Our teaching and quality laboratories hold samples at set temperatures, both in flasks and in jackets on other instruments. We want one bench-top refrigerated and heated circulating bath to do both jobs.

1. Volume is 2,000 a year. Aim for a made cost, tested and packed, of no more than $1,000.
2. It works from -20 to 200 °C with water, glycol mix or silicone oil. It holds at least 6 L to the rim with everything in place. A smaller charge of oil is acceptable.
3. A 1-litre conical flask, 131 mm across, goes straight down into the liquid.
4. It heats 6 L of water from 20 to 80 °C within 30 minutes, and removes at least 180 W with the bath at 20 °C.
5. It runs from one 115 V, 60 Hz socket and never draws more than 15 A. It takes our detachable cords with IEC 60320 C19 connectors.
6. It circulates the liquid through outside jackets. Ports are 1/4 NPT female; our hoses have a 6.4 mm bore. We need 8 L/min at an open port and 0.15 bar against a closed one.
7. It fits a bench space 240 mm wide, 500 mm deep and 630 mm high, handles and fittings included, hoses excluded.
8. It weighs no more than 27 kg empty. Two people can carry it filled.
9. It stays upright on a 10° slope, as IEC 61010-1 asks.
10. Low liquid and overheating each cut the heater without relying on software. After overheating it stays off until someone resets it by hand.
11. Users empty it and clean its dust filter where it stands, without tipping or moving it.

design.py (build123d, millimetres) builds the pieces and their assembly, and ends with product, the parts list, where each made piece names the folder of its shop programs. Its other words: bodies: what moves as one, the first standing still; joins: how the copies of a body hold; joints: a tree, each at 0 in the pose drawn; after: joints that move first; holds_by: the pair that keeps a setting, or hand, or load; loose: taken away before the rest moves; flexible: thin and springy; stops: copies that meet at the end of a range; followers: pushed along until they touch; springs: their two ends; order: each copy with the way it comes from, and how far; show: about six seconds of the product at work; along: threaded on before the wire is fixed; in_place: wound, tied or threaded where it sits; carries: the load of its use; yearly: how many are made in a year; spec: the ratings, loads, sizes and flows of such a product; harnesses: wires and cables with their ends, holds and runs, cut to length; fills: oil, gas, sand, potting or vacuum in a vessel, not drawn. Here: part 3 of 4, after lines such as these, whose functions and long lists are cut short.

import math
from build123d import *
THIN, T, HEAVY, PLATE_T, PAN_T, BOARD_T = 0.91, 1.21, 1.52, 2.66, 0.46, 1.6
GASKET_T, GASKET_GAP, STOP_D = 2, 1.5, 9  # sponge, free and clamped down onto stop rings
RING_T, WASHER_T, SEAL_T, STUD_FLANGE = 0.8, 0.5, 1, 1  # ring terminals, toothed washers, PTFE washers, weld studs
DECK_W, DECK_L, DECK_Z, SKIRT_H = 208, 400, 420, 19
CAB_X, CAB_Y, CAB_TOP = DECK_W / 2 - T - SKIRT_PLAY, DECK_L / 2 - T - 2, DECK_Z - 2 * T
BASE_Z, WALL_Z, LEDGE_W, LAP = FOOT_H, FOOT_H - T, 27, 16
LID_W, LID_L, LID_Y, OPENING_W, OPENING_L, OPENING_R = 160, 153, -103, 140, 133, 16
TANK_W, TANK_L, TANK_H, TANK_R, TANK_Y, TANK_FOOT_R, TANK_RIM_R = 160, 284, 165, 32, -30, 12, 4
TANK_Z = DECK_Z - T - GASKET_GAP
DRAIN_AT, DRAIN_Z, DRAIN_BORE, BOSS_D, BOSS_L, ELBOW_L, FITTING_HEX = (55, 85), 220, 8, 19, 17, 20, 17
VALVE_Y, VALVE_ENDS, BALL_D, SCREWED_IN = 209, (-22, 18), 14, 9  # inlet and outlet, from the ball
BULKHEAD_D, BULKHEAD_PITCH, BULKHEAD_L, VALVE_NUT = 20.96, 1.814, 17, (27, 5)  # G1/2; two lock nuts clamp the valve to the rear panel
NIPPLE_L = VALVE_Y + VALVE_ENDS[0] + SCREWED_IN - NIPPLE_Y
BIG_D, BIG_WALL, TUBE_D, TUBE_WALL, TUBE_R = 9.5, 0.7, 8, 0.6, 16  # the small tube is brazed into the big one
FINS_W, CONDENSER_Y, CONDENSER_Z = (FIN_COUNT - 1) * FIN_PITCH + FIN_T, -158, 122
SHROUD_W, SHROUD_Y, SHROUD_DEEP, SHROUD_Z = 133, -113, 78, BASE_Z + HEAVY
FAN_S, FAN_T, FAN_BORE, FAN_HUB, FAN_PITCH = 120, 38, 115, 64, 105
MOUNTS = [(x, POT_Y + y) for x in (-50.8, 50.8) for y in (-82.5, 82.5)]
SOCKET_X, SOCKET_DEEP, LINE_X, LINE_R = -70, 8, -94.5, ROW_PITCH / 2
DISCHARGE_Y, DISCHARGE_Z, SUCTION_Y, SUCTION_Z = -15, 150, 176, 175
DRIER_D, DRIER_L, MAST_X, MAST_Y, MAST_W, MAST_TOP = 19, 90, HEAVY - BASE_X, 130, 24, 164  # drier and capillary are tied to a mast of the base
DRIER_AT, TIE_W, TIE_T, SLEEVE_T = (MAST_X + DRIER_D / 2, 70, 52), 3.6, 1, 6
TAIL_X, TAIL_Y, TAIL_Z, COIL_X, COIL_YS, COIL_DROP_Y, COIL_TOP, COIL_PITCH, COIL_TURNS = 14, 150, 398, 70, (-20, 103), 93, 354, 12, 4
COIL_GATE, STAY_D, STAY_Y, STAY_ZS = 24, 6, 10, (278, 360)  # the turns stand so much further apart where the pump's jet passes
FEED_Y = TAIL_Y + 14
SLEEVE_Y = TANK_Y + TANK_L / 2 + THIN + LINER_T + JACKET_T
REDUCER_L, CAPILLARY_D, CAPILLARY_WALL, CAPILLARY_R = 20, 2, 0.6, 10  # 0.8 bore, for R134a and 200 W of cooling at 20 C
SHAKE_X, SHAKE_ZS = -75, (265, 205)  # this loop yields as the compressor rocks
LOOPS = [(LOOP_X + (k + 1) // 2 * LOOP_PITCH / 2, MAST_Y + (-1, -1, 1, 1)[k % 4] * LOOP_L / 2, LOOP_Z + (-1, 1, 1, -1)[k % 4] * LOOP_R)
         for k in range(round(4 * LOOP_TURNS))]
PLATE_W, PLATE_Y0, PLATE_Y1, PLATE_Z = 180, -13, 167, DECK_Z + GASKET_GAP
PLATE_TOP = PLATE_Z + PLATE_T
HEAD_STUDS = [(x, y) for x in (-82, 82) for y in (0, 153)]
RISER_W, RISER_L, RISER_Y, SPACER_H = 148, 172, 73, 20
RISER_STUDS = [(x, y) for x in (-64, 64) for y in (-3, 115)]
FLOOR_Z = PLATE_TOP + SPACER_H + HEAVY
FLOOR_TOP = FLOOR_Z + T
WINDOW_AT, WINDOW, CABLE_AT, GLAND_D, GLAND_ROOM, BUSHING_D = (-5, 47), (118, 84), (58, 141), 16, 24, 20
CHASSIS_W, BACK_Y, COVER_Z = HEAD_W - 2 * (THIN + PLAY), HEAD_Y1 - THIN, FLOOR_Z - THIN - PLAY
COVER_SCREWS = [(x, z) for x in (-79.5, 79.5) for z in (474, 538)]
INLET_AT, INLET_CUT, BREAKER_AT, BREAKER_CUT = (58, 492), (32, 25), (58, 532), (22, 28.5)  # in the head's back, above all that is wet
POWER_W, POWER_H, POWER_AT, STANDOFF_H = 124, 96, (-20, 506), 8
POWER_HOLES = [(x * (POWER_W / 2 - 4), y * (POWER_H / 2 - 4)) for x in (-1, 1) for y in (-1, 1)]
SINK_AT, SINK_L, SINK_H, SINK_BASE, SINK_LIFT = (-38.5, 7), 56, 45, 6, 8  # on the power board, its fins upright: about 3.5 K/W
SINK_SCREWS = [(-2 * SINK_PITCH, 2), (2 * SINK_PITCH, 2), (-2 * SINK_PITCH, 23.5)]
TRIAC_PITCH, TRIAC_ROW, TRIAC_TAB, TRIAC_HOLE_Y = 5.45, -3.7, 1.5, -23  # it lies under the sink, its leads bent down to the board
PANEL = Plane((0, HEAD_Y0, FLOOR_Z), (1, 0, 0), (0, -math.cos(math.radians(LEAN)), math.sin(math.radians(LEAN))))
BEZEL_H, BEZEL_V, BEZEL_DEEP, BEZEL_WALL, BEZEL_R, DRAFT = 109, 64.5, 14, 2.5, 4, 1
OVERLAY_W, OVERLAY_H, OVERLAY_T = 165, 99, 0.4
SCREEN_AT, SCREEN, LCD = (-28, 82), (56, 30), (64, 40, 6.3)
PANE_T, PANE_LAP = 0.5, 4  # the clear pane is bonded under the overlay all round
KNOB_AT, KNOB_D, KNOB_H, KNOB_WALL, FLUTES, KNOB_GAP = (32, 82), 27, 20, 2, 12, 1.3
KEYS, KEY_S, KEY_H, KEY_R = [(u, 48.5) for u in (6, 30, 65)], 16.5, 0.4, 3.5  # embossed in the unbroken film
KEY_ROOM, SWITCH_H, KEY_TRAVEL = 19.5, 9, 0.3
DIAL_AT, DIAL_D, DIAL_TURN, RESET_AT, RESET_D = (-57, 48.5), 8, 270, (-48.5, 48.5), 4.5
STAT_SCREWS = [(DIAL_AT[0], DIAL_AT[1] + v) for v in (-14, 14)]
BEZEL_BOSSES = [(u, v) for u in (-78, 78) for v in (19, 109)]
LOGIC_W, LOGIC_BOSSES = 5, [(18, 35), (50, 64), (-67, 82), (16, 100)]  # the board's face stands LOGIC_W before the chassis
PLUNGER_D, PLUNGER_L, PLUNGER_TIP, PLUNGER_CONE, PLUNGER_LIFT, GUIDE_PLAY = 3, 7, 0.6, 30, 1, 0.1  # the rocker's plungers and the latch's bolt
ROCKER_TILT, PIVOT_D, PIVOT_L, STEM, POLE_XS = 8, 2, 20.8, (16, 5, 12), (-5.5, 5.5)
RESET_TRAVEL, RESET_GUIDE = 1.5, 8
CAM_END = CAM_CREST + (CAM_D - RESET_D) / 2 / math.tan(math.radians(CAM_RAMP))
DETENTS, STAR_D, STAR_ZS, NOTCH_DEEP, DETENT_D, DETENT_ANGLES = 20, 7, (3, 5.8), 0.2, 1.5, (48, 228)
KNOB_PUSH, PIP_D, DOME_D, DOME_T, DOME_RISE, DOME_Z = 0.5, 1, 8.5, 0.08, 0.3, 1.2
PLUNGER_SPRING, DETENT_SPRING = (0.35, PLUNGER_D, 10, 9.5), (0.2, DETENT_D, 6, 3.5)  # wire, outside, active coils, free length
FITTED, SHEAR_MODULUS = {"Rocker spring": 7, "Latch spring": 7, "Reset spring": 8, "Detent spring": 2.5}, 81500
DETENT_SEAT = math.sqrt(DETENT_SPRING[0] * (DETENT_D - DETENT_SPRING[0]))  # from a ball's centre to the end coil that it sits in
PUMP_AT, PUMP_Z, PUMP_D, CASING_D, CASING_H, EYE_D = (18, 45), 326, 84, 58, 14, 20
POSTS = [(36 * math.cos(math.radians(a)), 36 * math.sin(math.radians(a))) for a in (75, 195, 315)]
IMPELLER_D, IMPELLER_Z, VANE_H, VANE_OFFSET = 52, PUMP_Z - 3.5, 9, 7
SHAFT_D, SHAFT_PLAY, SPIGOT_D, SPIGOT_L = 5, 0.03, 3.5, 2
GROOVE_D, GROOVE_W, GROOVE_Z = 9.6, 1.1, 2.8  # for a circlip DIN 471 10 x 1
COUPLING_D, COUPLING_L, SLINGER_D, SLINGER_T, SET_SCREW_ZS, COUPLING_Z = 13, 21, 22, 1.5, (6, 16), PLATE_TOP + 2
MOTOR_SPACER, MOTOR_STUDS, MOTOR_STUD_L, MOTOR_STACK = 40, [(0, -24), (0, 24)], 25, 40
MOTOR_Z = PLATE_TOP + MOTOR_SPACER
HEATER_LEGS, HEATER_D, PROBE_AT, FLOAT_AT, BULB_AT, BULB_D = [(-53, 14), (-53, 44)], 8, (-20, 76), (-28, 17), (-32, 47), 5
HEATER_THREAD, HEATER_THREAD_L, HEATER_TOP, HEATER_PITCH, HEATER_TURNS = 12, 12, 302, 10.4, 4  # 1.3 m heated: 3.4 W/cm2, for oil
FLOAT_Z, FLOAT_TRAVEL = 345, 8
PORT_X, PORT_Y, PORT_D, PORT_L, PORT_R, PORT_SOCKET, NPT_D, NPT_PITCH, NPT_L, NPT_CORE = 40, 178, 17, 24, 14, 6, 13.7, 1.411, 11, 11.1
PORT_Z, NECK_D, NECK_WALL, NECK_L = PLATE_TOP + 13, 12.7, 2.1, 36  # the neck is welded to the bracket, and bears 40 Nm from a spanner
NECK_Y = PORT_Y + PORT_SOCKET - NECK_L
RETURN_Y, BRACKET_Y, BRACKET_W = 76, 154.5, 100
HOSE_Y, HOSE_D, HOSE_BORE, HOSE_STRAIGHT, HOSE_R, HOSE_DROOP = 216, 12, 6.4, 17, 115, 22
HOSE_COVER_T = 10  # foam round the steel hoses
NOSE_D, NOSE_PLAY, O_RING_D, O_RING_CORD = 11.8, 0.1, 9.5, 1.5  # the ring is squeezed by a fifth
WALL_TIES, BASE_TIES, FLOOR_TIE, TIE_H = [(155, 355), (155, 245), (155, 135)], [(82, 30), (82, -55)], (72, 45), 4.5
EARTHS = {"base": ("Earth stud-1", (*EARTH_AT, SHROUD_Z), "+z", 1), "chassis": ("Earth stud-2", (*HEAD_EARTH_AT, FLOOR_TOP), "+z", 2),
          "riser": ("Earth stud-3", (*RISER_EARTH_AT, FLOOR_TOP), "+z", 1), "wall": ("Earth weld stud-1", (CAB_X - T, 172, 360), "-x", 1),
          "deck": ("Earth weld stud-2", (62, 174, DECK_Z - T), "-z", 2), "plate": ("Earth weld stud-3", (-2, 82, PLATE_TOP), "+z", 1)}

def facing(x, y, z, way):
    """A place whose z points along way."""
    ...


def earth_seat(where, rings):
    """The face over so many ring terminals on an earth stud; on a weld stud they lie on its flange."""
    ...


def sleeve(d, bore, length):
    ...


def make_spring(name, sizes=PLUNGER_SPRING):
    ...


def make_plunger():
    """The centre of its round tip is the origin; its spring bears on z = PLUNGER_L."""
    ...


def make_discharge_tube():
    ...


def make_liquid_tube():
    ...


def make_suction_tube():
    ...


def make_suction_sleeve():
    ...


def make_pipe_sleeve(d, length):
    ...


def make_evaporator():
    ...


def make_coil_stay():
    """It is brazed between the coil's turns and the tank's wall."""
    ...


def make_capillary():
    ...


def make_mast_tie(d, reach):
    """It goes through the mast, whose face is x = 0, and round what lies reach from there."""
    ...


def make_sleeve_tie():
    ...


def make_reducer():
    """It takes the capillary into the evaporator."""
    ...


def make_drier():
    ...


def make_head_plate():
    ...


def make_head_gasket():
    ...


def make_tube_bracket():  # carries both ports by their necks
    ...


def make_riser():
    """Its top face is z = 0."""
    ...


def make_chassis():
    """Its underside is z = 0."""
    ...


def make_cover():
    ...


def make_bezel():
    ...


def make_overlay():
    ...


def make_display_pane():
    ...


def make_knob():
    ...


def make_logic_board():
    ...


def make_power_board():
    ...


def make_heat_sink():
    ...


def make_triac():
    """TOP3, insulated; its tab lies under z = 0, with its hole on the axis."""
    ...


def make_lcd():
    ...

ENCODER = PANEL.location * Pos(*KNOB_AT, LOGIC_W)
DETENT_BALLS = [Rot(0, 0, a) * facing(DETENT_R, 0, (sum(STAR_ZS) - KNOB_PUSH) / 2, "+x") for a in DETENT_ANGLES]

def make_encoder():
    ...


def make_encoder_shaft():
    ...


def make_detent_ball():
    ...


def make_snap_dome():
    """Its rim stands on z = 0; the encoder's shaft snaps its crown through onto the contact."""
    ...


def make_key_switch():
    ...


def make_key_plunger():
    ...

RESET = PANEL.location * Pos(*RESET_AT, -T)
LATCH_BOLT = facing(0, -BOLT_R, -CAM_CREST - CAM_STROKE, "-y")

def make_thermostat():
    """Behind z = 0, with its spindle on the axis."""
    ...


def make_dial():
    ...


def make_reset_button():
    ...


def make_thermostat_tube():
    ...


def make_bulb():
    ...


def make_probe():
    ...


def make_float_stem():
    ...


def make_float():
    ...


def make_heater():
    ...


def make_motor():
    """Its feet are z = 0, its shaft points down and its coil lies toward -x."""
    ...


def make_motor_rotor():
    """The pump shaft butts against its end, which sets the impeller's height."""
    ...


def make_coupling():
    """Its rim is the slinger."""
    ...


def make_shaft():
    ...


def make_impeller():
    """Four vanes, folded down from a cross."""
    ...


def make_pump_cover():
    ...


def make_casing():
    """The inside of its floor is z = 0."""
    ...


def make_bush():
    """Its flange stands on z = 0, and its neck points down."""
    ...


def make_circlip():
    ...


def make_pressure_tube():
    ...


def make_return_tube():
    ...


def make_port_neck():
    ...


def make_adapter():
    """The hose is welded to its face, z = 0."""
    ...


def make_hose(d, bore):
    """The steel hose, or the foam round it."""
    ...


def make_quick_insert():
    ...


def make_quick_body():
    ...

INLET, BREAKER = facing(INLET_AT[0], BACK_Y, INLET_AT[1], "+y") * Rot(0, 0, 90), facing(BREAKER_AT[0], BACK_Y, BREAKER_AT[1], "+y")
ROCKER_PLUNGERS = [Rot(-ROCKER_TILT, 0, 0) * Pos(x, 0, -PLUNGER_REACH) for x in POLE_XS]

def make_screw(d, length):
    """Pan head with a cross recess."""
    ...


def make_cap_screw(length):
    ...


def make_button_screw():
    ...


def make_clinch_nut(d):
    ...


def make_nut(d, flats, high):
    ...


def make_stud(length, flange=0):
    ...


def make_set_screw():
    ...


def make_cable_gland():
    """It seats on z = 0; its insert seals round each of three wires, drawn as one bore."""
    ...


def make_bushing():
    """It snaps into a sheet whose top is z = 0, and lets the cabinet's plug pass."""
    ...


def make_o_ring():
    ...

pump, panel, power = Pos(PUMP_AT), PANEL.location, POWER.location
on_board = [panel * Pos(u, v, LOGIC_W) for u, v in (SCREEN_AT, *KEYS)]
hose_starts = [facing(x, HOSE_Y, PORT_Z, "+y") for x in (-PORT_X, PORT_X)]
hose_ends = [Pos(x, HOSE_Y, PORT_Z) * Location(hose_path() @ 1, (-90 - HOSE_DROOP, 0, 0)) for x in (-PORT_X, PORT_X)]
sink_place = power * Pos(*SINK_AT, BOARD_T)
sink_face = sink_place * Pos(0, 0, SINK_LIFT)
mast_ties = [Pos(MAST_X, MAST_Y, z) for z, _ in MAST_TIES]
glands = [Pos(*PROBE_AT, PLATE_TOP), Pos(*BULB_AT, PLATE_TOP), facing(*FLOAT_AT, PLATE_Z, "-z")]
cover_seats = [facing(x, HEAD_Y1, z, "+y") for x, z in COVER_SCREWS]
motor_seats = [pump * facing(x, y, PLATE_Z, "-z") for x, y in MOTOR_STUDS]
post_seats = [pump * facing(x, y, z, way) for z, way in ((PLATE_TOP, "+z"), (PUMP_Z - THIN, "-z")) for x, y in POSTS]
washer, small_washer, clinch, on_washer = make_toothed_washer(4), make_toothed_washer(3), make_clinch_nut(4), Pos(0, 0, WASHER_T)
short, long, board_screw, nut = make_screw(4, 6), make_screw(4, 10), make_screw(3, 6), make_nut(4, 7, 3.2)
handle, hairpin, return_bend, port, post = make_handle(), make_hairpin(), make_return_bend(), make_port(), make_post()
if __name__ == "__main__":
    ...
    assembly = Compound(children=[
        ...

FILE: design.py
        *[facing(x, y, BASE_Z, "-z") * make_nut(6, 10, 7) for x, y in MOUNTS],  # Lock nut
        Pos() * make_discharge_tube(),  # Discharge tube-1
        Pos() * make_liquid_tube(),  # Liquid tube-1
        facing(*DRIER_AT, "+y") * make_drier(),  # Drier-1
        Pos() * make_capillary(),  # Capillary-1
        mast_ties[0] * make_mast_tie(DRIER_D, DRIER_D / 2),  # Drier tie-1
        *[place * make_mast_tie(CAPILLARY_D, LOOPS[-1][0] - MAST_X) for place in mast_ties[1:]],  # Coil tie
        Pos(SHAKE_X, SUCTION_Y + CAPILLARY_D / 2, sum(SHAKE_ZS) / 2) * make_sleeve_tie(),  # Sleeve tie-1
        facing(-TAIL_X, FEED_Y, TAIL_Z, "+y") * make_reducer(),  # Reducer-1
        Pos() * make_evaporator(),  # Evaporator-1
        *[Pos(s * (TANK_W - STAY_D) / 2, STAY_Y, STAY_ZS[0]) * make_coil_stay() for s in (-1, 1)],  # Coil stay
        facing(-TAIL_X, SLEEVE_Y, TAIL_Z, "+y") * make_pipe_sleeve(TUBE_D, FEED_Y + REDUCER_L - SOCKET_DEEP - SLEEVE_Y),  # Feed sleeve-1
        Pos() * make_suction_tube(),  # Suction tube-1
        Pos() * make_suction_sleeve(),  # Suction sleeve-1
        *[Pos(x, y, DECK_Z - T) * make_stud(12) for x, y in HEAD_STUDS],  # Head stud
        *[Pos(x, y, PLATE_TOP) * nut for x, y in HEAD_STUDS],  # Head nut
        Pos(0, 0, DECK_Z + GASKET_GAP / 2) * make_head_gasket(),  # Head gasket-1
        Pos(0, 0, PLATE_Z) * make_head_plate(),  # Head plate-1
        *[Pos(x, y, PLATE_Z) * make_stud(30) for x, y in RISER_STUDS],  # Riser stud
        *[Pos(x, y, PLATE_TOP) * sleeve(8, 4.3, SPACER_H) for x, y in RISER_STUDS],  # Riser spacer
        *[Pos(x, y, FLOOR_TOP) * nut for x, y in RISER_STUDS],  # Riser nut
        Pos(0, 0, FLOOR_Z) * make_riser(),  # Riser-1
        Pos(0, 0, FLOOR_Z) * make_chassis(),  # Chassis-1
        Pos(*CABLE_AT, DECK_Z) * make_cable_gland(),  # Cable gland-1
        facing(*CABLE_AT, DECK_Z - T, "-z") * make_nut(GLAND_D, 19, 3),  # Gland locknut-1
        Pos(*CABLE_AT, FLOOR_TOP) * make_bushing(),  # Bushing-1
        Pos() * make_cover(),  # Cover-1
        *[facing(x, BACK_Y - T, z, "-y") * make_clinch_nut(3) for x, z in COVER_SCREWS],  # Cover nut
        *[seat * small_washer for seat in cover_seats],  # Cover washer
        *[seat * on_washer * board_screw for seat in cover_seats],  # Cover screw
        panel * make_bezel(),  # Bezel-1
        *[panel * facing(u, v, -T, "-z") * make_screw(2.9, 9.5) for u, v in BEZEL_BOSSES],  # Bezel screw
        panel * Pos(0, 0, BEZEL_DEEP - OVERLAY_T) * make_overlay(),  # Overlay-1
        panel * Pos(*SCREEN_AT, BEZEL_DEEP - OVERLAY_T - PANE_T) * make_display_pane(),  # Display pane-1
        panel * Pos(0, 0, LOGIC_W - BOARD_T) * make_logic_board(),  # Logic board-1
        *[panel * facing(u, v, LOGIC_W - BOARD_T, "-z") * make_screw(2.9, 8) for u, v in LOGIC_BOSSES],  # Logic screw
        on_board[0] * make_lcd(),  # Display-1
        ENCODER * make_encoder(),  # Encoder-1
        ENCODER * make_encoder_shaft(),  # Encoder shaft-1
        ENCODER * Pos(0, 0, DOME_Z) * make_snap_dome(),  # Snap dome-1
        *[ENCODER * place * make_detent_ball() for place in DETENT_BALLS],  # Detent ball
        *[ENCODER * place * Pos(0, 0, DETENT_SEAT) * make_spring("Detent spring", DETENT_SPRING) for place in DETENT_BALLS],  # Detent spring
        panel * Pos(*KNOB_AT, BEZEL_DEEP + KNOB_GAP) * make_knob(),  # Knob-1
        *[place * make_key_switch() for place in on_board[1:]],  # Key switch
        *[place * make_key_plunger() for place in on_board[1:]],  # Key plunger
        panel * Pos(*DIAL_AT, -T) * make_thermostat(),  # Safety thermostat-1
        panel * Pos(DIAL_AT) * make_dial(),  # Safety dial-1
        panel * Pos(RESET_AT) * make_reset_button(),  # Reset button-1
        RESET * facing(0, 0, -CAM_END, "-z") * make_spring("Reset spring"),  # Reset spring-1
        RESET * LATCH_BOLT * make_plunger(),  # Latch bolt-1
        RESET * LATCH_BOLT * Pos(0, 0, PLUNGER_L) * make_spring("Latch spring"),  # Latch spring-1
        Pos() * make_thermostat_tube(),  # Thermostat tube-1
        Pos(*BULB_AT, PLATE_TOP) * make_bulb(),  # Thermostat bulb-1
        *[panel * Pos(at) * make_button_screw() for at in STAT_SCREWS],  # Thermostat screw
        power * make_power_board(),  # Power board-1
        sink_face * make_heat_sink(),  # Heat sink-1
        *[sink_place * Pos(at) * sleeve(6, 3.2, SINK_LIFT) for at in SINK_SCREWS],  # Sink spacer
        *[sink_place * facing(x, y, -BOARD_T, "-z") * make_screw(3, 16) for x, y in SINK_SCREWS],  # Sink screw
        sink_face * Pos(0, TRIAC_HOLE_Y) * make_triac(),  # Triac-1
        sink_face * facing(0, TRIAC_HOLE_Y, -TRIAC_TAB, "-z") * small_washer,  # Tab washer-1
        sink_face * facing(0, TRIAC_HOLE_Y, -TRIAC_TAB, "-z") * on_washer * make_screw(3, 8),  # Tab screw-1
        *[power * Pos(x, y, -STANDOFF_H) * sleeve(4.2, 3, STANDOFF_H) for x, y in POWER_HOLES],  # Standoff
        *[power * Pos(x, y, BOARD_T) * board_screw for x, y in POWER_HOLES],  # Power screw
        Pos() * make_heater(),  # Heater-1
        *[Pos(x, y, PLATE_TOP) * make_nut(HEATER_THREAD, 18, 6) for x, y in HEATER_LEGS],  # Heater nut
        *[facing(x, y, PLATE_Z, "-z") * sleeve(17, HEATER_THREAD + 0.2, SEAL_T) for x, y in HEATER_LEGS],  # Heater seal
        *[place * sleeve(12, 8.2, SEAL_T) for place in glands],  # Gland seal
        pump * Pos(0, 0, PLATE_TOP) * sleeve(16, SHAFT_D + 0.1, SEAL_T),  # Vapour washer-1
        Pos(*PROBE_AT, PLATE_TOP) * make_probe(),  # Probe-1
        Pos(*FLOAT_AT, PLATE_Z) * make_float_stem(),  # Float switch-1
        Pos(*FLOAT_AT, FLOAT_Z) * make_float(),  # Float-1
        *[place * make_nut(8, 13, 4) for place in (facing(*PROBE_AT, PLATE_Z, "-z"), facing(*BULB_AT, PLATE_Z, "-z"), Pos(*FLOAT_AT, PLATE_TOP))],  # Gland nut
        pump * Pos(0, 0, MOTOR_Z) * make_motor(),  # Pump motor-1
        pump * Pos(0, 0, MOTOR_Z) * make_motor_rotor(),  # Motor rotor-1
        *[pump * Pos(x, y, PLATE_TOP) * make_nut(4, 7, MOTOR_SPACER) for x, y in MOTOR_STUDS],  # Motor spacer
        *[seat * washer for seat in motor_seats],  # Spacer washer
        *[seat * on_washer * make_cap_screw(10) for seat in motor_seats],  # Spacer screw
        pump * Location((0, 0, COUPLING_Z), (0, 0, -30)) * make_coupling(),  # Coupling-1
        *[pump * Rot(0, 0, -30) * facing(SHAFT_D / 2 + 3.98, 0, COUPLING_Z + z, "+x") * make_set_screw() for z in SET_SCREW_ZS],  # Set screw
        pump * Pos(0, 0, IMPELLER_Z) * make_shaft(),  # Pump shaft-1

        pump * Pos(0, 0, IMPELLER_Z) * make_impeller(),  # Impeller-1
        pump * Pos(0, 0, PUMP_Z) * make_pump_cover(),  # Pump cover-1
        pump * Pos(0, 0, PUMP_Z + PLATE_T) * make_bush(),  # Bush-1
        pump * facing(0, 0, PUMP_Z + PLATE_T - GROOVE_Z, "-z") * make_circlip(),  # Bush circlip-1
        pump * Pos(0, 0, PUMP_Z - CASING_H) * make_casing(),  # Pump casing-1
        *[pump * Pos(x, y, PUMP_Z + PLATE_T) * post for x, y in POSTS],  # Post
        *[seat * washer for seat in post_seats],  # Post washer
        *[seat * on_washer * long for seat in post_seats],  # Post screw
        facing(0, BRACKET_Y, PLATE_TOP, "-y") * make_tube_bracket(),  # Tube bracket-1
        Pos() * make_pressure_tube(),  # Pressure tube-1
        Pos() * make_return_tube(),  # Return tube-1
        *[facing(x, NECK_Y, PORT_Z, "+y") * make_port_neck() for x in (-PORT_X, PORT_X)],  # Port neck
        *[facing(x, PORT_Y, PORT_Z, "+y") * port for x in (-PORT_X, PORT_X)],  # Port
        *[place * make_adapter() for place in hose_starts],  # Hose adapter
        *[Pos(x, HOSE_Y, PORT_Z) * make_hose(HOSE_D, HOSE_BORE) for x in (-PORT_X, PORT_X)],  # Hose
        *[Pos(x, HOSE_Y, PORT_Z) * make_hose(HOSE_D + 2 * HOSE_COVER_T, HOSE_D - 0.2) for x in (-PORT_X, PORT_X)],  # Hose cover
        hose_ends[0] * make_quick_insert(),  # Coupling insert-1
        hose_ends[0] * Pos(0, 0, 26) * make_o_ring(),  # Insert O ring-1
        hose_ends[1] * make_quick_body(),  # Coupling body-1
    ])


# ---------------------------------------------------------------- product
def made(name, material, finish, **more):
    return {name: {"folder": name.lower().replace(" ", "_"), "material": material, "finish": finish, **more}}


def unit(bought, parts, **more):
    """A bought unit; parts gives each of its pieces a material, a finish and grams."""
    return {name: {"bought": bought, "material": m, "finish": f, "grams": g, **more, **(rest[0] if rest else {})}
            for name, (m, f, g, *rest) in parts.items()}


def spring_rating(wire, d, coils, free):
    return f"sprung at {SHEAR_MODULUS * wire ** 4 / (8 * (d - wire) ** 3 * coils):.2f} N/mm, free length {free}"


def threads(male, d, pitch, places, z0, z1):
    return [{"male": male, "d": d, "pitch": pitch, "from": [x, y, z0], "to": [x, y, z1]} for x, y in places]


def copies(name, count, first=1):
    return [f"{name}-{k}" for k in range(first, count + 1)]


def put(names, way, travel, **more):
    return {"put": [names] if isinstance(names, str) else names, "from": list(way), "travel": travel, **more}


def group(name, first, *steps):
    return {"group": name, "steps": [{"put": [first] if isinstance(first, str) else first}, *steps]}


def tabs(copy, by, out, **pins):
    """A harness's end on the terminals of a bought unit."""
    middle = [sum(axis) / len(pins) for axis in zip(*pins.values())]
    return {"on": copy, "by": by, "at": middle, "out": list(out), "pins": {name: list(at) for name, at in pins.items()}}


def rear_tabs(place, **tabs_at):
    return {name: tuple((place * Pos(*at, -24)).position) for name, at in tabs_at.items()}


def lead(copy, at, out, row, pitch):
    """A harness's end where a unit's own wires leave it."""
    return {"on": copy, "by": "lead", "at": list(at), "out": out, "row": row, "pitch": pitch}


def ring(where, k, out):
    seat = Plane(earth_seat(where, k))
    return {"on": EARTHS[where][0], "by": "ring M4", "at": list(seat.origin), "out": out, "row": list(seat.z_dir)}


def earth_lead(name, after, start, end, *run):
    return {"name": name, "after": after, "ends": {"a": start, "b": end}, "runs": [["a", *run, "b"]],
            "wires": [["PE", "a.1", "b.1", "AWG14 silicone green-yellow"]]}


def wall_tie(k, along):
    return {"tie": f"Tie mount-{k}", "at": [CAB_X - T - TIE_H - 4, *WALL_TIES[k - 1]], "along": along}


def base_tie(k):
    return {"tie": f"Tie mount-{k + len(WALL_TIES)}", "at": [*BASE_TIES[k - 1], SHROUD_Z + TIE_H + 2.5], "along": FRONT}


def power_plug(ref):
    return {"board": "Power board-1", "ref": ref}


def on_panel(at, w):
    return list(PANEL.from_local_coords((*at, w)))


def seated(copy, place, moves, on):
    """A coil spring that reaches along the place's z, from the body that it pushes to the one that carries it."""
    far = place * Pos(0, 0, FITTED[copy.split("-")[0]])
    return {"copy": copy, "from": [moves, list(place.position)], "to": [on, list(far.position)]}


LEFT, RIGHT, FRONT, REAR, ABOVE, BELOW = (-1, 0, 0), (1, 0, 0), (0, -1, 0), (0, 1, 0), (0, 0, 1), (0, 0, -1)
OUT, IN, AXIS = list(PANEL.z_dir), list(-PANEL.z_dir), [(0, 0)]
LID_WAY = (0, -math.sin(math.radians(22)), math.cos(math.radians(22)))  # up and forward, past the bezel
HOSE_WAY = (0, math.cos(math.radians(HOSE_DROOP)), -math.sin(math.radians(HOSE_DROOP)))
STEEL, ZINC, INOX, GREY = "steel DC01", "galvanised steel DX51D", "stainless steel 304", "#d3cee0 paint"
KEY_NAMES = ("timer", "escape", "power")
PLUG_AT = [12, 122, FLOOR_TOP + 7]
# Sprung followers: the copy, what it rides on, its spring, the body that guides it, its place, the way back to its spring, its lift
CLICKS = {
    **{f"plunger {k}": (f"Rocker plunger-{k}", f"Contact blade-{k}", f"Rocker spring-{k}", "rocker", BREAKER * place, PLUNGER_L, PLUNGER_LIFT)
       for k, place in enumerate(ROCKER_PLUNGERS, 1)},
    **{f"detent {k}": (f"Detent ball-{k}", "Encoder shaft-1", f"Detent spring-{k}", "frame", ENCODER * place, DETENT_SEAT, 1.5 * NOTCH_DEEP)
       for k, place in enumerate(DETENT_BALLS, 1)},
    "latch": ("Latch bolt-1", "Reset button-1", "Latch spring-1", "frame", RESET * LATCH_BOLT, PLUNGER_L, PLUNGER_LIFT)}

product = {
    "name": "Refrigerated and heated circulating bath, 7 L",
    "yearly": 2000,
    "pieces": {
        **made("Base", ZINC, "zinc steel"), **made("Wrapper", STEEL, GREY), **made("Side panel", STEEL, GREY), **made("Rear panel", STEEL, GREY),
        **made("Handle", "aluminium 6063-T6", "#1766d6 anodised aluminium"), **made("Handle backing", ZINC, "zinc steel"),
        **made("Deck", INOX, "polished stainless steel"), **made("Tank", INOX, "stainless steel"),
        **made("Tank gasket", "rubber FKM", "black rubber"), **made("Head gasket", "rubber FKM", "black rubber"),  # closed-cell sponge
        **made("Jacket", "foam", "#d9c98f foam"),  # rigid PIR foam with a vapour-tight skin; the liner keeps it under 150 C
        **made("Lid", INOX, "polished stainless steel"), **made("Lid pan", INOX, "stainless steel"), **made("Filter frame", "PET", "clear", flexible=True),
        **made("Shroud", ZINC, "zinc steel"), **made("Condenser fins", "aluminium 3003-H14", "aluminium"), **made("Air filter", "foam", "black foam"),
        **made("Hairpin", "copper", "copper"), **made("Return bend", "copper", "copper"), **made("Discharge tube", "copper", "copper"),
        **made("Liquid tube", "copper", "copper"), **made("Capillary", "copper", "copper"), **made("Reducer", "copper", "copper"),
        **made("Suction tube", "copper", "copper"), **made("Evaporator", INOX, "stainless steel"), **made("Coil stay", INOX, "stainless steel"),
        **made("Head plate", INOX, "polished stainless steel"), **made("Tube bracket", INOX, "stainless steel"),
        **made("Riser", STEEL, "#27364a paint"), **made("Chassis", ZINC, "zinc steel"), **made("Cover", STEEL, GREY),
        **made("Bezel", "ABS V0", "#4a7aa8 plastic"), **made("Overlay", "PC", "#d5dbe8 plastic", flexible=True), **made("Knob", "ABS", "#cfd2d8 plastic"),
        **made("Display pane", "PC", "clear"),
        **made("Heat sink", "aluminium 6063-T6", "black anodised aluminium", threads=threads(False, 3, 0.5, [*SINK_SCREWS, (0, TRIAC_HOLE_Y)], 0, SINK_BASE)),
        **made("Logic board", "FR4", "green"), **made("Power board", "FR4", "green"),
        **made("Coupling", "stainless steel 303", "stainless steel"), **made("Pump shaft", INOX, "stainless steel"),
        **made("Impeller", INOX, "stainless steel"), **made("Pump cover", INOX, "stainless steel"), **made("Pump casing", INOX, "stainless steel"),
        **made("Bush", "PTFE", "white plastic"), **made("Post", "stainless steel 303", "stainless steel"),
        **made("Pressure tube", INOX, "stainless steel"), **made("Return tube", INOX, "stainless steel"), **made("Port neck", INOX, "stainless steel"),
        **{name: {"bought": size, "material": "stainless steel A2", "finish": "stainless steel"} for size, names in {
            "ISO7045 M3x6": ("Cover screw", "Power screw"), "ISO7045 M3x8": ("Tab screw",), "ISO7045 M3x16": ("Sink screw",), "ISO7045 M4x10": ("Post screw",),
            "ISO7045 M4x6": ("Rear screw", "Deck screw", "Shroud screw"), "ISO7045 M4x8": ("Lid screw",), "ISO4017 M4x8": ("Wrapper screw",),
            "ISO4762 M4x10": ("Spacer screw",), "ISO4762 M4x45": ("Fan screw",), "ISO7089 M4": ("Front washer",),
            "ISO7045 M5x12": ("Handle screw",), "ISO7380 M4x6": ("Thermostat screw",), "ISO4026 M4x4": ("Set screw",), "TAPPING 2.9x8": ("Logic screw",),
            "TAPPING 2.9x9.5": ("Bezel screw",), "ISO4035 M12x1": ("Heater nut",),
            "ISO4032 M4": ("Earth nut", "Tank nut", "Head nut", "Riser nut", "Front nut"), "ISO4035 M8x1": ("Gland nut",),
            "ISO7040 M6": ("Lock nut",)}.items() for name in names},
        **{name: {"bought": size, "material": "zinc steel", "finish": "zinc steel"} for size, names in {
            "CLINCH M4": ("Clinch nut", "Base nut", "Lip nut", "Wall nut", "Fan nut", "Shroud nut"), "CLINCH M3": ("Cover nut",), "CLINCH M6": ("Foot nut",),
            "STUD M4x12": ("Earth stud",), "STANDOFF M3x8": ("Standoff",)}.items() for name in names},
        **{name: {"bought": size, "material": "stainless steel 420", "finish": "stainless steel"}  # hardened, to clinch in stainless sheet
           for name, size in (("Head stud", "STUD M4x12"), ("Riser stud", "STUD M4x30"))},
        **{name: {"bought": f"toothed lock washer DIN 6797 A {size}", "material": "stainless steel A2", "finish": "stainless steel"}
           for size, names in {4.3: ("Toothed washer", "Tank washer", "Fan washer", "Spacer washer", "Post washer", "Ledge washer", "Rear washer"),
                               3.2: ("Cover washer", "Tab washer")}.items() for name in names},
        "Insert O ring": {"bought": f"ORING {O_RING_D}x{O_RING_CORD}", "material": "rubber FKM"},
        **unit("weld stud M4 x 8, ISO 13918 PT, stainless", {"Tank stud": (INOX, "stainless steel", 0.8)}, threads=threads(True, 4, 0.7, AXIS, 2, 8)),
        **unit("weld stud M4 x 10, ISO 13918 PT, stainless", {name: (INOX, "stainless steel", 0.9) for name in ("Earth weld stud", "Front stud")},
               threads=threads(True, 4, 0.7, AXIS, 2, 10)),
        **unit("spacer ring 9 x 5.8 x 1.5, stainless", {"Stop ring": (INOX, "stainless steel", 0.4)}),
        **unit("shaft circlip DIN 471 10 x 1, groove 9.6 x 1.1", {"Bush circlip": ("stainless spring steel 301", "stainless steel", 0.4)}, flexible=True),
        **unit("screw-on rubber foot 20 x 12, M6", {
            "Foot": ("rubber", "black rubber", 3), "Foot stud": ("zinc steel", "zinc steel", 7, {"threads": threads(True, 6, 1, AXIS, 0, 15)})}),
        **unit("spacer sleeve 8 x 4.3 x 20", {"Riser spacer": (INOX, "stainless steel", 6)}),
        **unit("hexagon spacer M4 x 40, tapped through", {"Motor spacer": (INOX, "stainless steel", 10)}, threads=threads(False, 4, 0.7, AXIS, 0, MOTOR_SPACER)),
        **unit("brass cable gland M16 x 1.5, IP68, with a silicone insert for 3 wires", {"Cable gland": ("brass", "nickel", 18)},
               threads=threads(True, GLAND_D, 1.5, AXIS, 0, -7)),
        **unit("gland locknut M16 x 1.5", {"Gland locknut": ("brass", "nickel", 3)}, threads=threads(False, GLAND_D, 1.5, AXIS, 0, 3)),
        **unit("snap bushing for a 20 mm hole, bore 17.5", {"Bushing": ("PA6", "black plastic", 0.6)}, flexible=True),
        **unit("triac BTA41-600B, TOP3 insulated, 0.9 K/W", {"Triac": ("epoxy", "black plastic", 4.5)}),  # on thermal paste; 8.3 W warm it by 40 K
        **unit("nylon spacer 6 x 3.2 x 8", {"Sink spacer": ("PA6", "white plastic", 0.2)}),
        **unit("PTFE sealing washer 12.2 x 17 x 1", {"Heater seal": ("PTFE", "white plastic", 0.2)}),
        **unit("PTFE sealing washer 8.2 x 12 x 1", {"Gland seal": ("PTFE", "white plastic", 0.1)}),
        **unit("PTFE washer 5.1 x 16 x 1", {"Vapour washer": ("PTFE", "white plastic", 0.4)}),  # floats on the plate and closes the shaft's hole
        **unit("mushroom knob 19 x 13, phenolic, M4 insert", {"Lid knob": ("phenolic plastic", "black plastic", 4)}, threads=threads(False, 4, 0.7, AXIS, 0, 8)),
        **unit("glass fibre needle felt 10 mm, 550 C, wrapped", {"Liner": ("glass fibre felt", "white felt", 230)}),
        **unit("closed-cell foam strip 10 x 14, self-adhesive", {"Shroud seal": ("foam", "black foam", 6)}),
        **unit("weld half coupling 1/4 NPT, stainless", {"Drain boss": ("stainless steel 316", "stainless steel", 20)},
               threads=threads(False, NPT_D, NPT_PITCH, AXIS, -BOSS_L, NPT_L - BOSS_L)),
        **unit("street elbow 1/4 NPT, stainless", {"Drain elbow": ("stainless steel 316", "stainless steel", 50)},
               threads=[*threads(True, NPT_D, NPT_PITCH, AXIS, 11, TANK_Z - TANK_H - THIN - BOSS_L + SCREWED_IN - DRAIN_Z),
                        {"male": False, "d": NPT_D, "pitch": NPT_PITCH, "from": [0, ELBOW_L - NPT_L, 0], "to": [0, ELBOW_L, 0]}]),
        **unit("pipe nipple 1/4 NPT x 100, stainless", {"Drain pipe": ("stainless steel 316", "stainless steel", 62)},
               threads=[thread for z in (0, NIPPLE_L - NPT_L) for thread in threads(True, NPT_D, NPT_PITCH, AXIS, z, z + NPT_L)]),
        **unit("mini ball valve 1/4 NPT with G1/2 bulkhead neck, stainless, PTFE seats, 200 C", {
            "Drain valve": ("stainless steel 316", "stainless steel", 55, {"threads": [
                *[thread for z in VALVE_ENDS for thread in threads(False, NPT_D, NPT_PITCH, AXIS, z, z - math.copysign(NPT_L, z))],
                *threads(True, BULKHEAD_D, BULKHEAD_PITCH, AXIS, VALVE_ENDS[0], VALVE_ENDS[0] + BULKHEAD_L)]}),
            "Drain lever": ("stainless steel 316", "stainless steel", 16)}),
        **unit("hex lock nut G1/2, 27 across flats, 5 high", {"Bulkhead nut": ("brass", "nickel", 13.4)},
               threads=threads(False, BULKHEAD_D, BULKHEAD_PITCH, AXIS, 0, VALVE_NUT[1])),
        **unit("cable tie 3.6 x 140", {"Drier tie": ("PA6", "black plastic", 0.4)}, flexible=True),
        **unit("cable tie 3.6 x 100", {"Coil tie": ("PA6", "black plastic", 0.3)}, flexible=True),
        **unit("cable tie 3.6 x 150", {"Sleeve tie": ("PA6", "black plastic", 0.4)}, flexible=True),
        **unit("self-adhesive cable tie mount 19 x 19", {"Tie mount": ("PA6", "white plastic", 0.8)}),
        **unit("mains inlet IEC 60320 C20, 16 A, snap-in", {"Mains inlet": ("PA6", "black plastic", 20)}),
        **unit("rocker switch with thermal circuit breaker, 2 poles, 15 A 250 V, snap-in, 5 N, plungers " + spring_rating(*PLUNGER_SPRING), {
            "Breaker": ("PA6", "black plastic", 25), "Breaker rocker": ("PA6", "black plastic", 3), "Contact blade": ("brass", "silver", 0.17),
            "Rocker plunger": ("POM", "white plastic", 0.06), "Rocker spring": ("spring steel", "steel", 0.08)}),
        **unit("hermetic compressor 1/6 hp, R134a, 115 V 200 W, locked-rotor current at most 12 A, with start relay, overload cut-out and leads under its terminal cover",
               {"Compressor": ("steel", "black paint", 7500)}),
        **unit("compressor mounting grommet 24 x 22", {"Compressor grommet": ("rubber", "black rubber", 7)}),
        **unit("compressor shoulder bolt 8.8 x 22, M6", {"Compressor bolt": ("zinc steel", "zinc steel", 16)}, threads=threads(True, 6, 1, AXIS, 0, -10)),
        **unit("spun copper filter drier 19 x 90, 8 to 2", {"Drier": ("copper", "copper", 28)}),
        **unit("foam pipe insulation 9 x 6, slit", {"Suction sleeve": ("foam", "black foam", 9)}),
        **unit("foam pipe insulation 8 x 6, slit", {"Feed sleeve": ("foam", "black foam", 1)}),
        **unit("EPDM foam pipe insulation 13 x 6, slit", {"Drain sleeve": ("foam", "black foam", 2)}),
        **unit("mains axial fan 120 x 120 x 38, 115 V 20 W, 185 m3/h", {
            "Fan": ("die-cast aluminium", "black paint", 341), "Fan rotor": ("steel", "dark grey plastic", 209)}),
        **unit("shaded-pole motor 120 V 65 W, frame 61, stack 40, shaft cut to 27, with leads, cooling fan and thermal cut-out", {
            "Pump motor": ("electrical steel", "grey steel", 1300, {"threads": threads(True, 4, 0.7, MOTOR_STUDS, 0, -MOTOR_STUD_L)}),
            "Motor rotor": ("steel", "steel", 40)}),
        **unit("tubular immersion heater 8, 115 V 1100 W, 3.4 W/cm2, cold legs, M12 x 1 bulkheads", {"Heater": ("stainless steel 316", "stainless steel", 390)},
               threads=threads(True, HEATER_THREAD, 1, HEATER_LEGS, PLATE_Z, PLATE_Z + HEATER_THREAD_L)),
        **unit("Pt100 temperature sensor 4 x 100, M8 x 1", {"Probe": ("stainless steel 316", "stainless steel", 15)}, threads=threads(True, 8, 1, AXIS, 0, -7)),
        **unit("reed float switch, stainless, 200 C, M8 x 1", {
            "Float switch": ("stainless steel 316", "stainless steel", 25, {"threads": threads(True, 8, 1, AXIS, 0, 7)}),
            "Float": ("stainless steel 316", "stainless steel", 9)}),
        **unit("capillary safety thermostat 40-220 C, 16 A, manual reset cut-out, bulb 5 x 65, button and latch " + spring_rating(*PLUNGER_SPRING), {
            "Safety thermostat": ("phenolic plastic", "white plastic", 65, {"threads": threads(False, 4, 0.7, [(0, -14), (0, 14)], 0, -6)}),
            "Safety dial": ("PA6", "#a9afba plastic", 2), "Reset button": ("PA6", "#e02424 plastic", 1),
            "Reset spring": ("spring steel", "steel", 0.08), "Latch bolt": ("POM", "white plastic", 0.06), "Latch spring": ("spring steel", "steel", 0.08),
            "Thermostat tube": ("stainless steel 316", "stainless steel", 1, {"flexible": True}),
            "Thermostat bulb": ("stainless steel 316", "stainless steel", 20, {"threads": threads(True, 8, 1, AXIS, 0, -7)})}),
        **unit("graphic LCD module 128 x 64, ST7565, 3.3 V, with green LED backlight 3 V 30 mA", {"Display": ("glass", "#4f9440 plastic", 25)}),
        **unit("rotary encoder EC11 with push switch 5 N, 20 detents 10 N mm, flatted shaft 6 x 20, detent balls " + spring_rating(*DETENT_SPRING), {
            "Encoder": ("zinc steel", "zinc steel", 4.5), "Encoder shaft": ("aluminium", "aluminium", 1.4),
            "Detent ball": ("hardened steel", "steel", 0.014), "Detent spring": ("spring steel", "steel", 0.01),
            "Snap dome": ("stainless spring steel 301", "stainless steel", 0.04, {"flexible": True})}),
        **unit("tactile switch 12 x 12 x 9, round stem, 1.3 N", {
            "Key switch": ("PA6", "black plastic", 0.9), "Key plunger": ("POM", "grey plastic", 0.1)}),
        **unit("socket weld female connector, 1/2 inch tube to 1/4 NPT", {"Port": ("stainless steel 316", "stainless steel", 22)},
               threads=threads(False, NPT_D, NPT_PITCH, AXIS, PORT_L - NPT_L, PORT_L)),
        **unit("hose fitting 1/4 NPT with weld end, stainless", {"Hose adapter": ("stainless steel 316", "stainless steel", 27)},
               threads=threads(True, NPT_D, NPT_PITCH, AXIS, -10, PORT_Y + PORT_L - NPT_L + 2 - HOSE_Y)),
        **unit("corrugated stainless hose 6.4 x 12, braided, made up with its fittings", {"Hose": ("stainless steel 316", "stainless steel", 16)}, tube=HOSE_D),
        **unit("silicone foam hose insulation 12 x 10, 200 C", {"Hose cover": ("foam", "black foam", 11)}),
        **unit("stainless quick coupling insert with shut-off, FKM seals, 200 C, weld end", {"Coupling insert": ("stainless steel 316", "stainless steel", 34)}),
        **unit("stainless quick coupling body with shut-off and thumb latch, FKM seals, 200 C, weld end", {
            "Coupling body": ("stainless steel 316", "stainless steel", 54)}),
    },
    "bodies": {
        "frame": ["Base-1"], "lid": ["Lid-1", "Lid pan-1", "Lid knob-1", "Lid screw-1"], "fan": ["Fan rotor-1"],
        "pump": ["Motor rotor-1", "Coupling-1", *copies("Set screw", 2), "Pump shaft-1", "Impeller-1"], "float": ["Float-1"],
        "knob": ["Encoder shaft-1", "Knob-1"], "dial": ["Safety dial-1"], "reset": ["Reset button-1"], "rocker": ["Breaker rocker-1"],
        "drain": ["Drain lever-1"], **{name: [plunger] for name, plunger in zip(KEY_NAMES, copies("Key plunger", 3))},
        **{name: [copy] for name, (copy, *_) in CLICKS.items()},
    },
    "joins": [
        *[[name, host, "press"] for host, names in {  # self-clinching: the sheet flows into a groove in each
            "Base-1": ["Earth stud-1", *copies("Foot nut", 4), *copies("Base nut", 4), *copies("Lip nut", 2)],
            "Side panel-1": copies("Wall nut", 2), "Wrapper-1": copies("Wall nut", 4, 3), "Rear panel-1": copies("Clinch nut", 2),
            "Shroud-1": copies("Fan nut", 4) + copies("Shroud nut", 2), "Deck-1": copies("Head stud", 4), "Head plate-1": copies("Riser stud", 4),
            "Riser-1": ["Earth stud-3"], "Chassis-1": ["Earth stud-2", *copies("Standoff", 4), *copies("Cover nut", 4)]}.items() for name in names],
        *[[name, "Deck-1", "weld"] for name in copies("Tank stud", 8)],  # capacitor discharge, as the earth studs
        # coated panels get their studs and nuts first, and the threads are capped for coating
        *[[name, host, "weld"] for name, host in zip(["Front stud-1", *copies("Earth weld stud", 3)], ("Wrapper-1", "Wrapper-1", "Deck-1", "Head plate-1"))],
        ["Lid pan-1", "Lid-1", "weld"],  # spot welds, before polishing
        *[[name, host, "crimp"] for name in copies("Hairpin", 4) for host in ("Condenser fins-1", "Shroud-1")],  # expanded into them from inside
        # torch brazed with silver alloy
        *[[f"Return bend-{k}", f"Hairpin-{k + i}", "solder"] for k in (1, 2, 3) for i in (0, 1)],
        *[[*pair, "solder"] for pair in (
            ("Discharge tube-1", "Compressor-1"), ("Discharge tube-1", "Hairpin-4"), ("Liquid tube-1", "Hairpin-1"), ("Liquid tube-1", "Drier-1"),
            ("Capillary-1", "Drier-1"), ("Capillary-1", "Reducer-1"), ("Reducer-1", "Evaporator-1"), ("Evaporator-1", "Tank-1"),
            ("Suction tube-1", "Evaporator-1"), ("Suction tube-1", "Compressor-1"))],
        *[[name, host, "solder"] for name in copies("Coil stay", 2) for host in ("Evaporator-1", "Tank-1")],
        # TIG
        *[[*pair, "weld"] for pair in (("Pressure tube-1", "Head plate-1"), ("Return tube-1", "Head plate-1"), ("Impeller-1", "Pump shaft-1"),
                                       ("Tube bracket-1", "Head plate-1"), ("Drain boss-1", "Tank-1"))],
        *[[f"Port neck-{k}", host, "weld"] for k, pipe in ((1, "Return tube-1"), (2, "Pressure tube-1")) for host in (pipe, "Tube bracket-1", f"Port-{k}")],
        *[[name, "Coupling-1", "glue"] for name in copies("Set screw", 2)],  # thread locker
        ["Jacket-1", "Tank-1", "glue"],  # silicone adhesive under the flange, which keeps damp out of the liner
        *[[*pair, "glue"] for pair in (("Suction sleeve-1", "Suction tube-1"), ("Feed sleeve-1", "Evaporator-1"), ("Drain sleeve-1", "Drain pipe-1"),
                                       ("Overlay-1", "Bezel-1"), ("Display pane-1", "Overlay-1"), ("Air filter-1", "Filter frame-1"), ("Shroud seal-1", "Shroud-1"))],
        *[[name, host, "glue"] for name, host in zip(copies("Tie mount", 6), ("Wrapper-1",) * 3 + ("Base-1",) * 2 + ("Chassis-1",))],
        ["Drier tie-1", "Drier-1", "tie"], *[[name, "Capillary-1", "tie"] for name in copies("Coil tie", 2)], ["Sleeve tie-1", "Suction sleeve-1", "tie"],
        *[[name, "Base-1", "tie"] for name in ("Drier tie-1", *copies("Coil tie", 2))],
        *[[name, "Chassis-1", "snap"] for name in ("Mains inlet-1", "Breaker-1", "Bushing-1")],
        ["Bush-1", "Pump cover-1", "press"], ["Knob-1", "Encoder shaft-1", "press"],  # the bush is kept by its circlip, the knob by its crush ribs
        *[[name, "Logic board-1", "solder"] for name in ("Display-1", "Encoder-1", *copies("Key switch", 3))],
        ["Triac-1", "Power board-1", "solder"],
        *[[f"Hose cover-{k}", f"Hose-{k}", "glue"] for k in (1, 2)],
        *[[name, f"Hose-{k % 2 + 1}", "weld"] for k, name in enumerate((*copies("Hose adapter", 2), "Coupling insert-1", "Coupling body-1"))],
    ],
    "joints": [
        {"name": "lid", "type": "slide", "on": "frame", "moves": "lid", "at": [0, LID_Y, DECK_Z], "axis": LID_WAY, "range": [0, 60], "loose": True},
        {"name": "pump", "type": "hinge", "on": "frame", "moves": "pump", "at": [*PUMP_AT, MOTOR_Z], "axis": ABOVE},
        {"name": "fan", "type": "hinge", "on": "frame", "moves": "fan", "at": [0, SHROUD_Y + FAN_T / 2, CONDENSER_Z], "axis": REAR},
        {"name": "float", "type": "slide", "on": "frame", "moves": "float", "at": [*FLOAT_AT, FLOAT_Z], "axis": ABOVE,
         "range": [0, FLOAT_TRAVEL], "holds_by": "load"},
        {"name": "knob", "type": "turn-slide", "on": "frame", "moves": "knob", "at": on_panel(KNOB_AT, BEZEL_DEEP), "axis": IN, "range": [0, KNOB_PUSH]},
        {"name": "dial", "type": "hinge", "on": "frame", "moves": "dial", "at": on_panel(DIAL_AT, BEZEL_DEEP), "axis": IN,
         "range": [-DIAL_TURN / 2, DIAL_TURN / 2], "holds_by": ["Safety dial-1", "Safety thermostat-1"]},
        {"name": "reset", "type": "slide", "on": "frame", "moves": "reset", "at": on_panel(RESET_AT, BEZEL_DEEP), "axis": IN, "range": [0, RESET_TRAVEL]},
        {"name": "rocker", "type": "hinge", "on": "frame", "moves": "rocker", "at": [BREAKER_AT[0], BACK_Y, BREAKER_AT[1]], "axis": RIGHT,
         "range": [0, 2 * ROCKER_TILT], "holds_by": ["Rocker plunger-1", "Contact blade-1"]},
        {"name": "drain", "type": "hinge", "on": "frame", "moves": "drain", "at": [DRAIN_AT[0], VALVE_Y, DRAIN_Z], "axis": ABOVE,
         "range": [0, 90], "holds_by": ["Drain lever-1", "Drain valve-1"]},
        *[{"name": name, "type": "slide", "on": "frame", "moves": name, "at": on_panel(at, BEZEL_DEEP), "axis": IN, "range": [0, KEY_TRAVEL]}
          for name, at in zip(KEY_NAMES, KEYS)],  # pressed through the film, whose flexing isn't drawn
        *[{"name": name, "type": "slide", "on": on, "moves": name, "at": list(place.position), "axis": list(Plane(place).z_dir), "range": [0, lift]}
          for name, (*_, on, place, _, lift) in CLICKS.items()],
    ],
    "stops": [*[{"joint": "rocker", "at": at, "between": ["Breaker rocker-1", "Breaker-1"]} for at in (0, 2 * ROCKER_TILT)],
              *[{"joint": "reset", "at": at, "between": ["Reset button-1", "Safety thermostat-1"]} for at in (0, RESET_TRAVEL)]],
    "followers": [{"joint": name, "between": [copy, cam], "toward": -1} for name, (copy, cam, *_) in CLICKS.items()],
    "springs": [*[seated(spring, place * Pos(0, 0, back), name, on) for name, (_, _, spring, on, place, back, _) in CLICKS.items()],
                seated("Reset spring-1", RESET * facing(0, 0, -CAM_END, "-z"), "reset", "frame")],
    "order": [
        {"put": ["Base-1"]}, put("Earth stud-1", BELOW, 15), put(copies("Foot nut", 4) + copies("Base nut", 4), ABOVE, 5), put(copies("Lip nut", 2), FRONT, 5),
        put(copies("Tie mount", 5, 4), ABOVE, 10),
        group("condenser", "Shroud-1", put(copies("Fan nut", 4), FRONT, 5), put(copies("Shroud nut", 2), ABOVE, 5),
              put("Condenser fins-1", FRONT, 70), put(copies("Hairpin", 4), RIGHT, 170), put(copies("Return bend", 3), LEFT, 15)),
        put("@condenser", ABOVE, 30), put(copies("Shroud screw", 2), BELOW, 10),
        put(["Fan-1", "Fan rotor-1"], REAR, 20), put(copies("Fan washer", 4), REAR, 5), put(copies("Fan screw", 4), REAR, 50),
        group("compressor", "Compressor-1", put(copies("Compressor grommet", 4), BELOW, 25)),
        put("@compressor", ABOVE, 40), put(copies("Compressor bolt", 4), ABOVE, 35), put(copies("Lock nut", 4), BELOW, 12),
        put("Discharge tube-1", LEFT, 20), put("Liquid tube-1", LEFT, 20), put("Drier-1", REAR, 15), put("Shroud seal-1", FRONT, 15),
        group("filter", "Filter frame-1", put("Air filter-1", FRONT, 20)), {"put": ["@filter"], "path": [[0, 0, -5], [0, -30, 0]]},
        group("wrapper", "Wrapper-1", put("Earth weld stud-1", LEFT, 10), put("Front stud-1", REAR, 10), put(copies("Wall nut", 4, 3), LEFT, 5),
              put("Handle-1", FRONT, 10), put("Handle backing-1", REAR, 10), put(copies("Handle screw", 2), REAR, 15), put(copies("Tie mount", 3), LEFT, 10)),
        {"put": ["@wrapper"], "path": [[0, -11, 0], [0, 0, -4], [0, -30, 0], [210, 0, 0]]},
        put(copies("Ledge washer", 4, 3), BELOW, 5), put(copies("Wrapper screw", 4, 3), BELOW, 10), put("Front washer-1", REAR, 10), put("Front nut-1", REAR, 10),
        put(copies("Foot", 4) + copies("Foot stud", 4), BELOW, 20),
        group("deck", "Deck-1", put(copies("Head stud", 4), BELOW, 15), put([*copies("Tank stud", 8), "Earth weld stud-2"], BELOW, 20),
              put("Cable gland-1", ABOVE, 10), put("Gland locknut-1", BELOW, 10)),
        group("bath", "Tank-1", put("Drain boss-1", BELOW, 10), {"put": ["Evaporator-1"], "path": [[0, -56, 0], [0, 0, 150]]}, put(copies("Coil stay", 2), ABOVE, 145),
              put("Reducer-1", REAR, 12), put("Suction tube-1", REAR, 15), put("Tank gasket-1", ABOVE, 10), put(copies("Stop ring", 8), ABOVE, 5),
              put("@deck", ABOVE, 25), put(copies("Tank washer", 8), BELOW, 8), put(copies("Tank nut", 8), BELOW, 8),
              put("Liner-1", BELOW, 250), put("Jacket-1", BELOW, 250), put("Drain elbow-1", BELOW, 12)),
        # with the left side and the back still open, the circuit is closed, leak-tested and charged
        put("@bath", ABOVE, 270), put(copies("Deck screw", 4, 3), RIGHT, 10), put("Capillary-1", REAR, 130),
        {"put": ["Suction sleeve-1"], "along": "Suction tube-1"}, {"put": ["Feed sleeve-1"], "along": "Evaporator-1"},
        {"put": ["Drier tie-1", *copies("Coil tie", 2), "Sleeve tie-1"], "in_place": "tied"},
        *[{"put": [f"{name}-{k}"], "path": path} for k, path in ((1, [[0, 0, 40], [0, 50, 0]]), (4, [[-20, 0, 0], [0, 50, 0]]), (5, [[0, 0, -30], [0, 50, 0]]))
          for name in ("Toothed washer", "Earth nut")],
        group("rear", "Rear panel-1", put(copies("Clinch nut", 2), REAR, 5), put("Handle-2", REAR, 10),
              put("Handle backing-2", FRONT, 10), put(copies("Handle screw", 4, 3), FRONT, 15)),
        {"put": ["@rear"], "path": [[0, 0, -16.2], [0, 40, 0]]}, put(copies("Rear washer", 2), REAR, 5), put(copies("Rear screw", 4), REAR, 10),
        # the pipe passes through the inner nut; both nuts are run up to the panel once the valve is tight on its pipe
        {"put": ["Bulkhead nut-1"], "path": [[0, -45, 0], [-180, 0, 0]]}, put("Drain pipe-1", REAR, 110), {"put": ["Drain sleeve-1"], "along": "Drain pipe-1"},
        group("valve", ["Drain valve-1", "Drain lever-1"], put("Bulkhead nut-2", FRONT, 20)), put("@valve", REAR, 15),
        group("side", "Side panel-1", put(copies("Wall nut", 2), RIGHT, 5)), {"put": ["@side"], "path": [[0, 0, -17], [-40, 0, 0]]},
        put(copies("Deck screw", 2), LEFT, 10), put(copies("Ledge washer", 2), BELOW, 5), put(copies("Wrapper screw", 2), BELOW, 10),
        group("rotor", "Pump shaft-1", put("Impeller-1", BELOW, 10)),
        group("motor", ["Pump motor-1", "Motor rotor-1"], put("Coupling-1", BELOW, 30), put(copies("Motor spacer", 2), BELOW, 30)),
        group("pump cover", "Pump cover-1", put("Bush-1", ABOVE, 12), put("Bush circlip-1", BELOW, 10)),
        group("sink", "Heat sink-1", put("Triac-1", REAR, 15), put("Tab washer-1", REAR, 15), put("Tab screw-1", REAR, 15)),
        group("power", "Power board-1", put(copies("Sink spacer", 3), FRONT, 10), put("@sink", FRONT, 10), put(copies("Sink screw", 3), REAR, 20)),
        group("logic", "Logic board-1", put("Display-1", OUT, 10),
              put(["Encoder-1", "Encoder shaft-1", "Snap dome-1", *copies("Detent ball", 2), *copies("Detent spring", 2)], OUT, 10),
              put(copies("Key switch", 3) + copies("Key plunger", 3), OUT, 10)),
        group("panel", "Bezel-1", put("Display pane-1", OUT, 10), put("Overlay-1", OUT, 10), put("@logic", IN, 35), put(copies("Logic screw", 4), IN, 10),
              put("Knob-1", OUT, 20)),
        group("riser", "Riser-1", put("Earth stud-3", BELOW, 15)),
        group("chassis", "Chassis-1", put("Earth stud-2", BELOW, 15), put(copies("Standoff", 4), REAR, 10), put("Bushing-1", ABOVE, 10),
              put(copies("Cover nut", 4), FRONT, 5), put("Tie mount-6", ABOVE, 10), put("@power", FRONT, 20),
              {"put": copies("Power screw", 4), "path": [[0, -65, 0], [0, 0, 120]]}, put("Mains inlet-1", REAR, 35),
              put(["Breaker-1", "Breaker rocker-1", *copies("Contact blade", 2), *copies("Rocker plunger", 2), *copies("Rocker spring", 2)], REAR, 35)),
        group("head", "Head plate-1", put(copies("Riser stud", 4), BELOW, 35), put(["Earth weld stud-3", "Tube bracket-1"], ABOVE, 10),
              put(copies("Post", 3), BELOW, 10), put(copies("Post washer", 3), ABOVE, 5), put(copies("Post screw", 3), ABOVE, 12),
              put("@pump cover", BELOW, 15),  # it holds the pressure tube's end while that is welded to the plate
              put(["Pressure tube-1", "Return tube-1"], ABOVE, 120), put(copies("Port neck", 2), REAR, 25), put(copies("Port", 2), REAR, 10),
              put(copies("Gland seal", 2), ABOVE, 5), put(["Gland seal-3", *copies("Heater seal", 2)], BELOW, 5),
              put(["Probe-1", "Thermostat bulb-1"], ABOVE, 150),  # the thermostat hangs on its bulb's tube until the chassis is on
              put(copies("Gland nut", 2), BELOW, 150), {"put": ["Float switch-1", "Float-1"], "path": [[0, 0, -10], [0, -40, 0]]}, put("Gland nut-3", ABOVE, 10),
              put("Vapour washer-1", ABOVE, 5), put("@motor", ABOVE, 30), put("@rotor", BELOW, 125),
              put(copies("Set screw", 2), (math.cos(math.radians(30)), -0.5, 0), 6),
              put("Pump casing-1", BELOW, 20), put(copies("Post washer", 6, 4), BELOW, 5), put(copies("Post screw", 6, 4), BELOW, 12),
              # last, with the motor where the shaft sets it
              *[{"put": [f"{name}-{k}"], "path": [[0, 0, -12], [0, y, 0]]} for name in ("Spacer washer", "Spacer screw") for k, y in ((1, -50), (2, 110))],
              put("Heater-1", BELOW, 30), put(copies("Heater nut", 2), ABOVE, 30),
              put(copies("Riser spacer", 4), ABOVE, 30), put("@riser", ABOVE, 110), put("@chassis", ABOVE, 100), put(copies("Riser nut", 4), ABOVE, 6),
              put(["Safety thermostat-1", "Safety dial-1", "Reset button-1", "Reset spring-1", "Latch bolt-1", "Latch spring-1"], IN, 20),
              put(copies("Thermostat screw", 2), OUT, 10),
              {"put": ["Thermostat tube-1"], "in_place": "threaded"},  # it comes fast to bulb and switch, and is only bent to its way here
              put("@panel", OUT, 25), put(copies("Bezel screw", 4), IN, 12),
              *[put([f"{name}-{k}" for k in (2, 3, 6)], ABOVE, 150) for name in ("Toothed washer", "Earth nut")]),
